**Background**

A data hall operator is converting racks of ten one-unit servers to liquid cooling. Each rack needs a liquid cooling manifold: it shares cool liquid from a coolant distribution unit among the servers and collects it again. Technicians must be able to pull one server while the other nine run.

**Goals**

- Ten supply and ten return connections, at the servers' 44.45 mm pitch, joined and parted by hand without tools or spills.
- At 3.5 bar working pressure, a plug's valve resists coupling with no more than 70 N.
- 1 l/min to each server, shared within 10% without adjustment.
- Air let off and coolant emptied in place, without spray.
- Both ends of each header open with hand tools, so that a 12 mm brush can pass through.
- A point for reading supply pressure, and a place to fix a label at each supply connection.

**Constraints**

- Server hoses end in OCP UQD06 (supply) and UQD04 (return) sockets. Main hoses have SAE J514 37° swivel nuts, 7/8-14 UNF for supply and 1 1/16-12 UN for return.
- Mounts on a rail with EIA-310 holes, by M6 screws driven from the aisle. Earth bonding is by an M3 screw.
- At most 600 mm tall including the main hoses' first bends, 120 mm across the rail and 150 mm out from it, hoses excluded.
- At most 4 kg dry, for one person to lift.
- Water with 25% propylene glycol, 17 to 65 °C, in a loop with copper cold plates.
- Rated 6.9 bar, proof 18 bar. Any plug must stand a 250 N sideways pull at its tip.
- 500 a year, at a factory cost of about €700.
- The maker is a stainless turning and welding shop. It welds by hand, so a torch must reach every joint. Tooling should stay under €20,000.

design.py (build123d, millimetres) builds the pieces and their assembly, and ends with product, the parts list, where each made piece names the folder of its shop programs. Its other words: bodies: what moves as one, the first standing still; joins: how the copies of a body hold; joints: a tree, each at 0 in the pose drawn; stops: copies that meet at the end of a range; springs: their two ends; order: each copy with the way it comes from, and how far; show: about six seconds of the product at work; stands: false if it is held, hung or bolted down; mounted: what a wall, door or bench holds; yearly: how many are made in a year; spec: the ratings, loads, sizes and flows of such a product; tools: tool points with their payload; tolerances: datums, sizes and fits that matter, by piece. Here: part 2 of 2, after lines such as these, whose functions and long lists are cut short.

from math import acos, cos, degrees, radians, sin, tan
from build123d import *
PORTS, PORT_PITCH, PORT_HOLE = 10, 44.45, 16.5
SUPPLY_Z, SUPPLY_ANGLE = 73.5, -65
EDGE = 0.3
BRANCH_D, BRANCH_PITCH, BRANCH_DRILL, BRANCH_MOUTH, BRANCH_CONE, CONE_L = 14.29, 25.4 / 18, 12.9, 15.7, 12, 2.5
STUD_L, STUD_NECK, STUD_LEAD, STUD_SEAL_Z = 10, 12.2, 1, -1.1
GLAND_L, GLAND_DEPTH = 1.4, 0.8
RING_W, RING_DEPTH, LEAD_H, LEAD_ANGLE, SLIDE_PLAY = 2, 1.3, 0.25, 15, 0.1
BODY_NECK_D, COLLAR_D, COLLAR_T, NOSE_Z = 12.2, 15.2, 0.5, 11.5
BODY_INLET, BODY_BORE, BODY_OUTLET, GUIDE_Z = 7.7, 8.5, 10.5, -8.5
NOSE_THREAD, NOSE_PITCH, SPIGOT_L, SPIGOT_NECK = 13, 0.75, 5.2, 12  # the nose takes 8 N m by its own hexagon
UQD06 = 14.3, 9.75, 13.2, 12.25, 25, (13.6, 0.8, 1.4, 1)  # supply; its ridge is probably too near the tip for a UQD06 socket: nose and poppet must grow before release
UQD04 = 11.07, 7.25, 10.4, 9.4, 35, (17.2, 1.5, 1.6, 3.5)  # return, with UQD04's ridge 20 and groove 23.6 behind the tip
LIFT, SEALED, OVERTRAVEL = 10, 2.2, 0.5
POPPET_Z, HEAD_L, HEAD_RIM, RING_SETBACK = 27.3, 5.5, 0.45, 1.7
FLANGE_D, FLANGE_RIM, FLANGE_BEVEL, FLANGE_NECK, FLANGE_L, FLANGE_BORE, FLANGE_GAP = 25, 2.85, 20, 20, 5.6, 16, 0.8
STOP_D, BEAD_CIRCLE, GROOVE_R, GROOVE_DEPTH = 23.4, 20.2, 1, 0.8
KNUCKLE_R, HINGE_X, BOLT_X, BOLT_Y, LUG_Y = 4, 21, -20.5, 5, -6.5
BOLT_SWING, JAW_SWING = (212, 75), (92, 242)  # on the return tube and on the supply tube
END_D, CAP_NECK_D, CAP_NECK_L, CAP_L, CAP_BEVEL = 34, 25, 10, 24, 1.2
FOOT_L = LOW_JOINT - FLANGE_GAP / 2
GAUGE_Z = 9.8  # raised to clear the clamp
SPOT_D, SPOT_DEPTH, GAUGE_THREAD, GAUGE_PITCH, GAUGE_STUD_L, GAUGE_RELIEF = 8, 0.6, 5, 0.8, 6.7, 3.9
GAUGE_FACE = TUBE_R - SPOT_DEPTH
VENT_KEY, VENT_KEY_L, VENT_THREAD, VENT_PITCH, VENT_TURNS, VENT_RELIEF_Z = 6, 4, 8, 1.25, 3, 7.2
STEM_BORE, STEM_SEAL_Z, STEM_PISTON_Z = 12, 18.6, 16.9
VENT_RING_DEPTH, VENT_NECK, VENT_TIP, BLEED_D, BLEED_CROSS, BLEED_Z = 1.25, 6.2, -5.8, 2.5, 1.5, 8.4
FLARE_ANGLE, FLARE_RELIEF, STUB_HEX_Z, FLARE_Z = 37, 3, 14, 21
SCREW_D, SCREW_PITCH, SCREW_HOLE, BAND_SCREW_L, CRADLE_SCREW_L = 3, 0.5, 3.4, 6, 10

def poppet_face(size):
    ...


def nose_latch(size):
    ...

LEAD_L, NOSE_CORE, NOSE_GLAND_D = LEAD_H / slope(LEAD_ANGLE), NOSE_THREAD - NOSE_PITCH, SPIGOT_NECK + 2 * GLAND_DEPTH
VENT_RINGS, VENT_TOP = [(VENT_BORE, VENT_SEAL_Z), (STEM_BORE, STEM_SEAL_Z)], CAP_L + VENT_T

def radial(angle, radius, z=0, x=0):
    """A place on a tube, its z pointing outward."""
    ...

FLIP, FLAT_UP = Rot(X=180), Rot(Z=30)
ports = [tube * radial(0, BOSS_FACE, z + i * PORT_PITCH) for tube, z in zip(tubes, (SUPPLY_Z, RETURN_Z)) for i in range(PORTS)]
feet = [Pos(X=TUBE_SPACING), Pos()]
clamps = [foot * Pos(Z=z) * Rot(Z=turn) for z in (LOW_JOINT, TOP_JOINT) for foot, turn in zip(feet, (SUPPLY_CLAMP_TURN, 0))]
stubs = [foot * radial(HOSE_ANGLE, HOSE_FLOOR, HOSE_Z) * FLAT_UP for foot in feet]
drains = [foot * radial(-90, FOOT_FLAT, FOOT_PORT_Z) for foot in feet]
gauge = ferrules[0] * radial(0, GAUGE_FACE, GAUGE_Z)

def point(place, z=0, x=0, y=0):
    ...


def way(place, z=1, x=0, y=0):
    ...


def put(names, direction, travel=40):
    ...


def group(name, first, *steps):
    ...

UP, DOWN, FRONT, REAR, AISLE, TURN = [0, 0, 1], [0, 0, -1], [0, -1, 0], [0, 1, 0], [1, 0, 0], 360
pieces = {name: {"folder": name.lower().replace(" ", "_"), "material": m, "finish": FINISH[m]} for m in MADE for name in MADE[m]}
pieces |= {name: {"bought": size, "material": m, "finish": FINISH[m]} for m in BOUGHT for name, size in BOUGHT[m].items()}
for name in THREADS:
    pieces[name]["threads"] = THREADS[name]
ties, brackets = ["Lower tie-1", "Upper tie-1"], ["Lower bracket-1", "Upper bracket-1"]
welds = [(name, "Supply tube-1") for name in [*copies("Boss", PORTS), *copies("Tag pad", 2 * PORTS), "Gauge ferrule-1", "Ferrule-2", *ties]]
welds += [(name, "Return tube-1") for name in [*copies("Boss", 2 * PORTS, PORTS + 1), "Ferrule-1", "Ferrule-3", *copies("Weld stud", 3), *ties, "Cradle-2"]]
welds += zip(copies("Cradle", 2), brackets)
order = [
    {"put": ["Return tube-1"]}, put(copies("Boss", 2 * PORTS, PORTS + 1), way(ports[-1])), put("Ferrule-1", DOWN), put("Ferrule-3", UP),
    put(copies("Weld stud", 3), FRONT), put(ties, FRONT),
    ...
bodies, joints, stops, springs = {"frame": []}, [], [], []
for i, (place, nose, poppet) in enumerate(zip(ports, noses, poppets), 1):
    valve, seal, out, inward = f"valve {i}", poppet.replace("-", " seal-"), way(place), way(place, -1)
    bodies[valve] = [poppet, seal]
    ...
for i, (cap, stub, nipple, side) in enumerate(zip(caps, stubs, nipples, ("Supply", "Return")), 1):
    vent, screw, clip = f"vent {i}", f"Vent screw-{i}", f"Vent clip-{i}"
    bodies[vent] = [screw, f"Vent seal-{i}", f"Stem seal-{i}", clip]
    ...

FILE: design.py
# End clamps: back the nut off, swing the bolt out, swing the jaw away. The rivets are set orbitally, so the hinges stay free.
for i, (place, end) in enumerate(zip(clamps, ("@foot 1", "@foot 2", "@cap 1", "@cap 2")), 1):
    out, front = DOWN if i <= 2 else UP, way(place, 0, y=-1)
    bodies |= {f"jaw {i}": [f"Clamp jaw-{i}"], f"bolt {i}": [f"Eye bolt-{i}"], f"nut {i}": [f"Clamp nut-{i}"]}
    joints += [
        {"name": f"bolt {i}", "type": "hinge", "on": "frame", "moves": f"bolt {i}", "at": point(place, 0, BOLT_X, BOLT_Y), "axis": DOWN,
         "range": [0, BOLT_SWING[i % 2]], "after": {f"nut {i}": 4 * TURN}, "holds_by": [f"Clamp nut-{i}", f"Clamp jaw-{i}"]},
        {"name": f"nut {i}", "type": "screw", "on": f"bolt {i}", "moves": f"nut {i}", "at": point(place, 0, BOLT_X, LUG_Y), "axis": front,
         "pitch": SCREW_PITCH, "range": [0, 9 * TURN], "comes_out": True},
        {"name": f"jaw {i}", "type": "hinge", "on": "frame", "moves": f"jaw {i}", "at": point(place, 0, HINGE_X), "axis": UP,
         "range": [0, JAW_SWING[i % 2]], "after": {f"nut {i}": 4 * TURN, f"bolt {i}": 60}, "holds_by": [f"Clamp nut-{i}", f"Clamp jaw-{i}"]}]
    order += [put(f"Gasket-{i}", out), put(end, out), put(f"Clamp back-{i}", way(place, 0, y=1)), put(f"Clamp jaw-{i}", front),
              put(f"Eye bolt-{i}", way(place, 0, y=1)), put([f"Rivet-{i}", f"Rivet-{i + 4}"], UP, 15), put(f"Clamp nut-{i}", front)]

# A header drains through a hose on its lowest plug, with the vent open. The drain plug comes out only then, for the last 25 ml.
for i, place in enumerate(drains, 1):
    name, plug, seal = f"drain {i}", f"Drain plug-{i}", f"Port seal-{2 * PORTS + i}"
    bodies[name] = [plug, seal]
    joints += [{"name": name, "type": "screw", "on": "frame", "moves": name, "at": point(place), "axis": way(place), "pitch": BRANCH_PITCH,
                "range": [0, 6 * TURN], "comes_out": True}]
    order += [group(name, plug, put(seal, way(place, -1))), put(f"@{name}", way(place))]
order += [group("gauge", "Gauge plug-1", put("Gauge seal-1", way(gauge, -1))), put("@gauge", way(gauge))]


def sealing(d, z, size, place=Pos()):
    return {"at": point(place, z), "d": d, "size": size, "ra": 0.8}


def flange_limits(place=Pos()):
    """The step from the stop rim to the gasket's face sets the squeeze."""
    return {"datums": [point(place, -FLANGE_GAP / 2, (STOP_D + FLANGE_D) / 4), point(place, FLANGE_RIM / 2, FLANGE_D / 2)],
            "features": [{"at": point(place, 0, FLANGE_BORE / 2 + EDGE), "place": 0.03}]}


def nose_limits(size):
    d, mouth, stroke, _, length, _ = size
    return {"datums": [[COLLAR_D / 2 - EDGE, 0, 0], [d / 2, 0, length - stroke / 2]],
            "features": [sealing(mouth, length - SEALED, "H8"), sealing(d, length - stroke / 2, "h8"), sealing(NOSE_GLAND_D, GLAND_L / 2, "H8")]}


def poppet_limits(size):
    mouth, face = size[1], poppet_face(size)
    return {"features": [sealing(mouth - 2 * RING_DEPTH, face - RING_SETBACK, "h8"), sealing(mouth - SLIDE_PLAY, face - RING_SETBACK - RING_W, "h9")]}

limits = {
    "Supply nose": nose_limits(UQD06), "Return nose": nose_limits(UQD04), "Poppet": poppet_limits(UQD06), "Return poppet": poppet_limits(UQD04),
    "Plug body": {"datums": [[BRANCH_MOUTH / 2, 0, 0], [BODY_BORE / 2, 0, NOSE_Z / 2]],
                  "features": [sealing(SPIGOT_NECK, NOSE_Z + GLAND_L / 2, "h8"), sealing(STUD_NECK, STUD_SEAL_Z, "h10"),
                               {"at": [0, 0, NOSE_Z / 2], "d": BODY_BORE, "size": "H11"}]},
    "Vent screw": {"datums": [[STEM_BORE, 0, CAP_L], [(STEM_BORE - SLIDE_PLAY) / 2, 0, CAP_L - RING_W]],
                   "features": [sealing(bore - 2 * VENT_RING_DEPTH, z, "h9") for bore, z in VENT_RINGS]},
    "Gauge plug": {"features": [sealing(GAUGE_RELIEF, -GLAND_L / 2, "h8")]},
    "Ferrule": flange_limits(), "Gauge ferrule": flange_limits(), "Cap": flange_limits(), "Foot": flange_limits(Pos(Z=FOOT_L) * FLIP)}
limits["Gauge ferrule"]["features"] += [sealing(GAUGE_RELIEF + 2 * GLAND_DEPTH, -GLAND_L / 2, "H8", radial(0, GAUGE_FACE, GAUGE_Z))]
limits["Return nose"]["features"] += [{"at": [0, 0, z + EDGE], "d": d, "size": "h11"} for d, z in nose_latch(UQD04)[1::2]]
limits["Cap"]["features"] += [sealing(bore, z, "H9") for bore, z in VENT_RINGS]

# The manifold is swapped drained and uncoupled; the two rack screws that are undone belong to the rack.
hoses = [point(stub, FLARE_Z) for stub in stubs]
headers = [point(foot, SUPPLY_Z) for foot in feet]
mouths = [point(place, POPPET_Z + poppet_face(size) + EDGE) for place, size in zip(ports[::PORTS], (UQD06, UQD04))]
valves = [f"valve {i}" for i in range(1, 2 * PORTS + 1)]
vents = ["vent 1", "vent 2"]
COOLANT = {"of": "PG25", "bar": 6.9}

mains = [COOLANT | {"lpm": 10, "bore": 12, "in": inlet, "out": outlet} for inlet, outlet in ((hoses[0], headers[0]), (headers[1], hoses[1]))]
branches = [COOLANT | {"lpm": 1, "bore": 5, "in": inlet, "out": outlet, "open": {valve: LIFT}, "shut": {valve: 0}}
            for inlet, outlet, valve in ((hoses[0], mouths[0], valves[0]), (mouths[1], hoses[1], valves[PORTS]))]
product = {
    "name": "Rack liquid cooling manifold", "yearly": 500, "pieces": pieces, "bodies": bodies,
    "joins": [[*pair, "weld"] for pair in welds] + [[f"Vent clip-{i}", f"Vent screw-{i}", "snap"] for i in (1, 2)],
    "joints": joints, "stops": stops, "springs": springs, "order": order,
    "show": [{"move": dict.fromkeys(names, to), "seconds": 1.5} for names, to in ((valves, LIFT), (vents, VENT_TURNS * TURN), (vents, 0), (valves, 0))],
    "stands": False, "mounted": brackets,
    "tolerances": {name: {"general": "ISO 2768-mK", **limit} for name, limit in limits.items()},
    "spec": {
        "size": [None, None, 535], "grams": 3300, "celsius": [-40, 75],
        "mates": [["Supply nose-1", "UQD06 plug"], ["Return nose-1", "UQD04 plug"], ["Supply stub-1", "7/8-14 UNF"], ["Return stub-1", "1 1/16-12 UN"]],
        "swap": {"pull": AISLE, "grip": "Supply tube-1", "tools": True},
        "loop": COOLANT | {"lpm": 10}, "flows": branches + mains,
        "loads": [{"in": "Supply tube-1", "bar": 6.9}, {"in": "Return tube-1", "bar": 6.9},
                  {"on": f"Supply nose-{PORTS}", "newtons": 250, "way": way(ports[0], 0, y=1)},
                  *[{"on": f"Supply nose-{i}", "newtons": 70, "way": way(ports[0], -1)} for i in (1, PORTS)]]}}
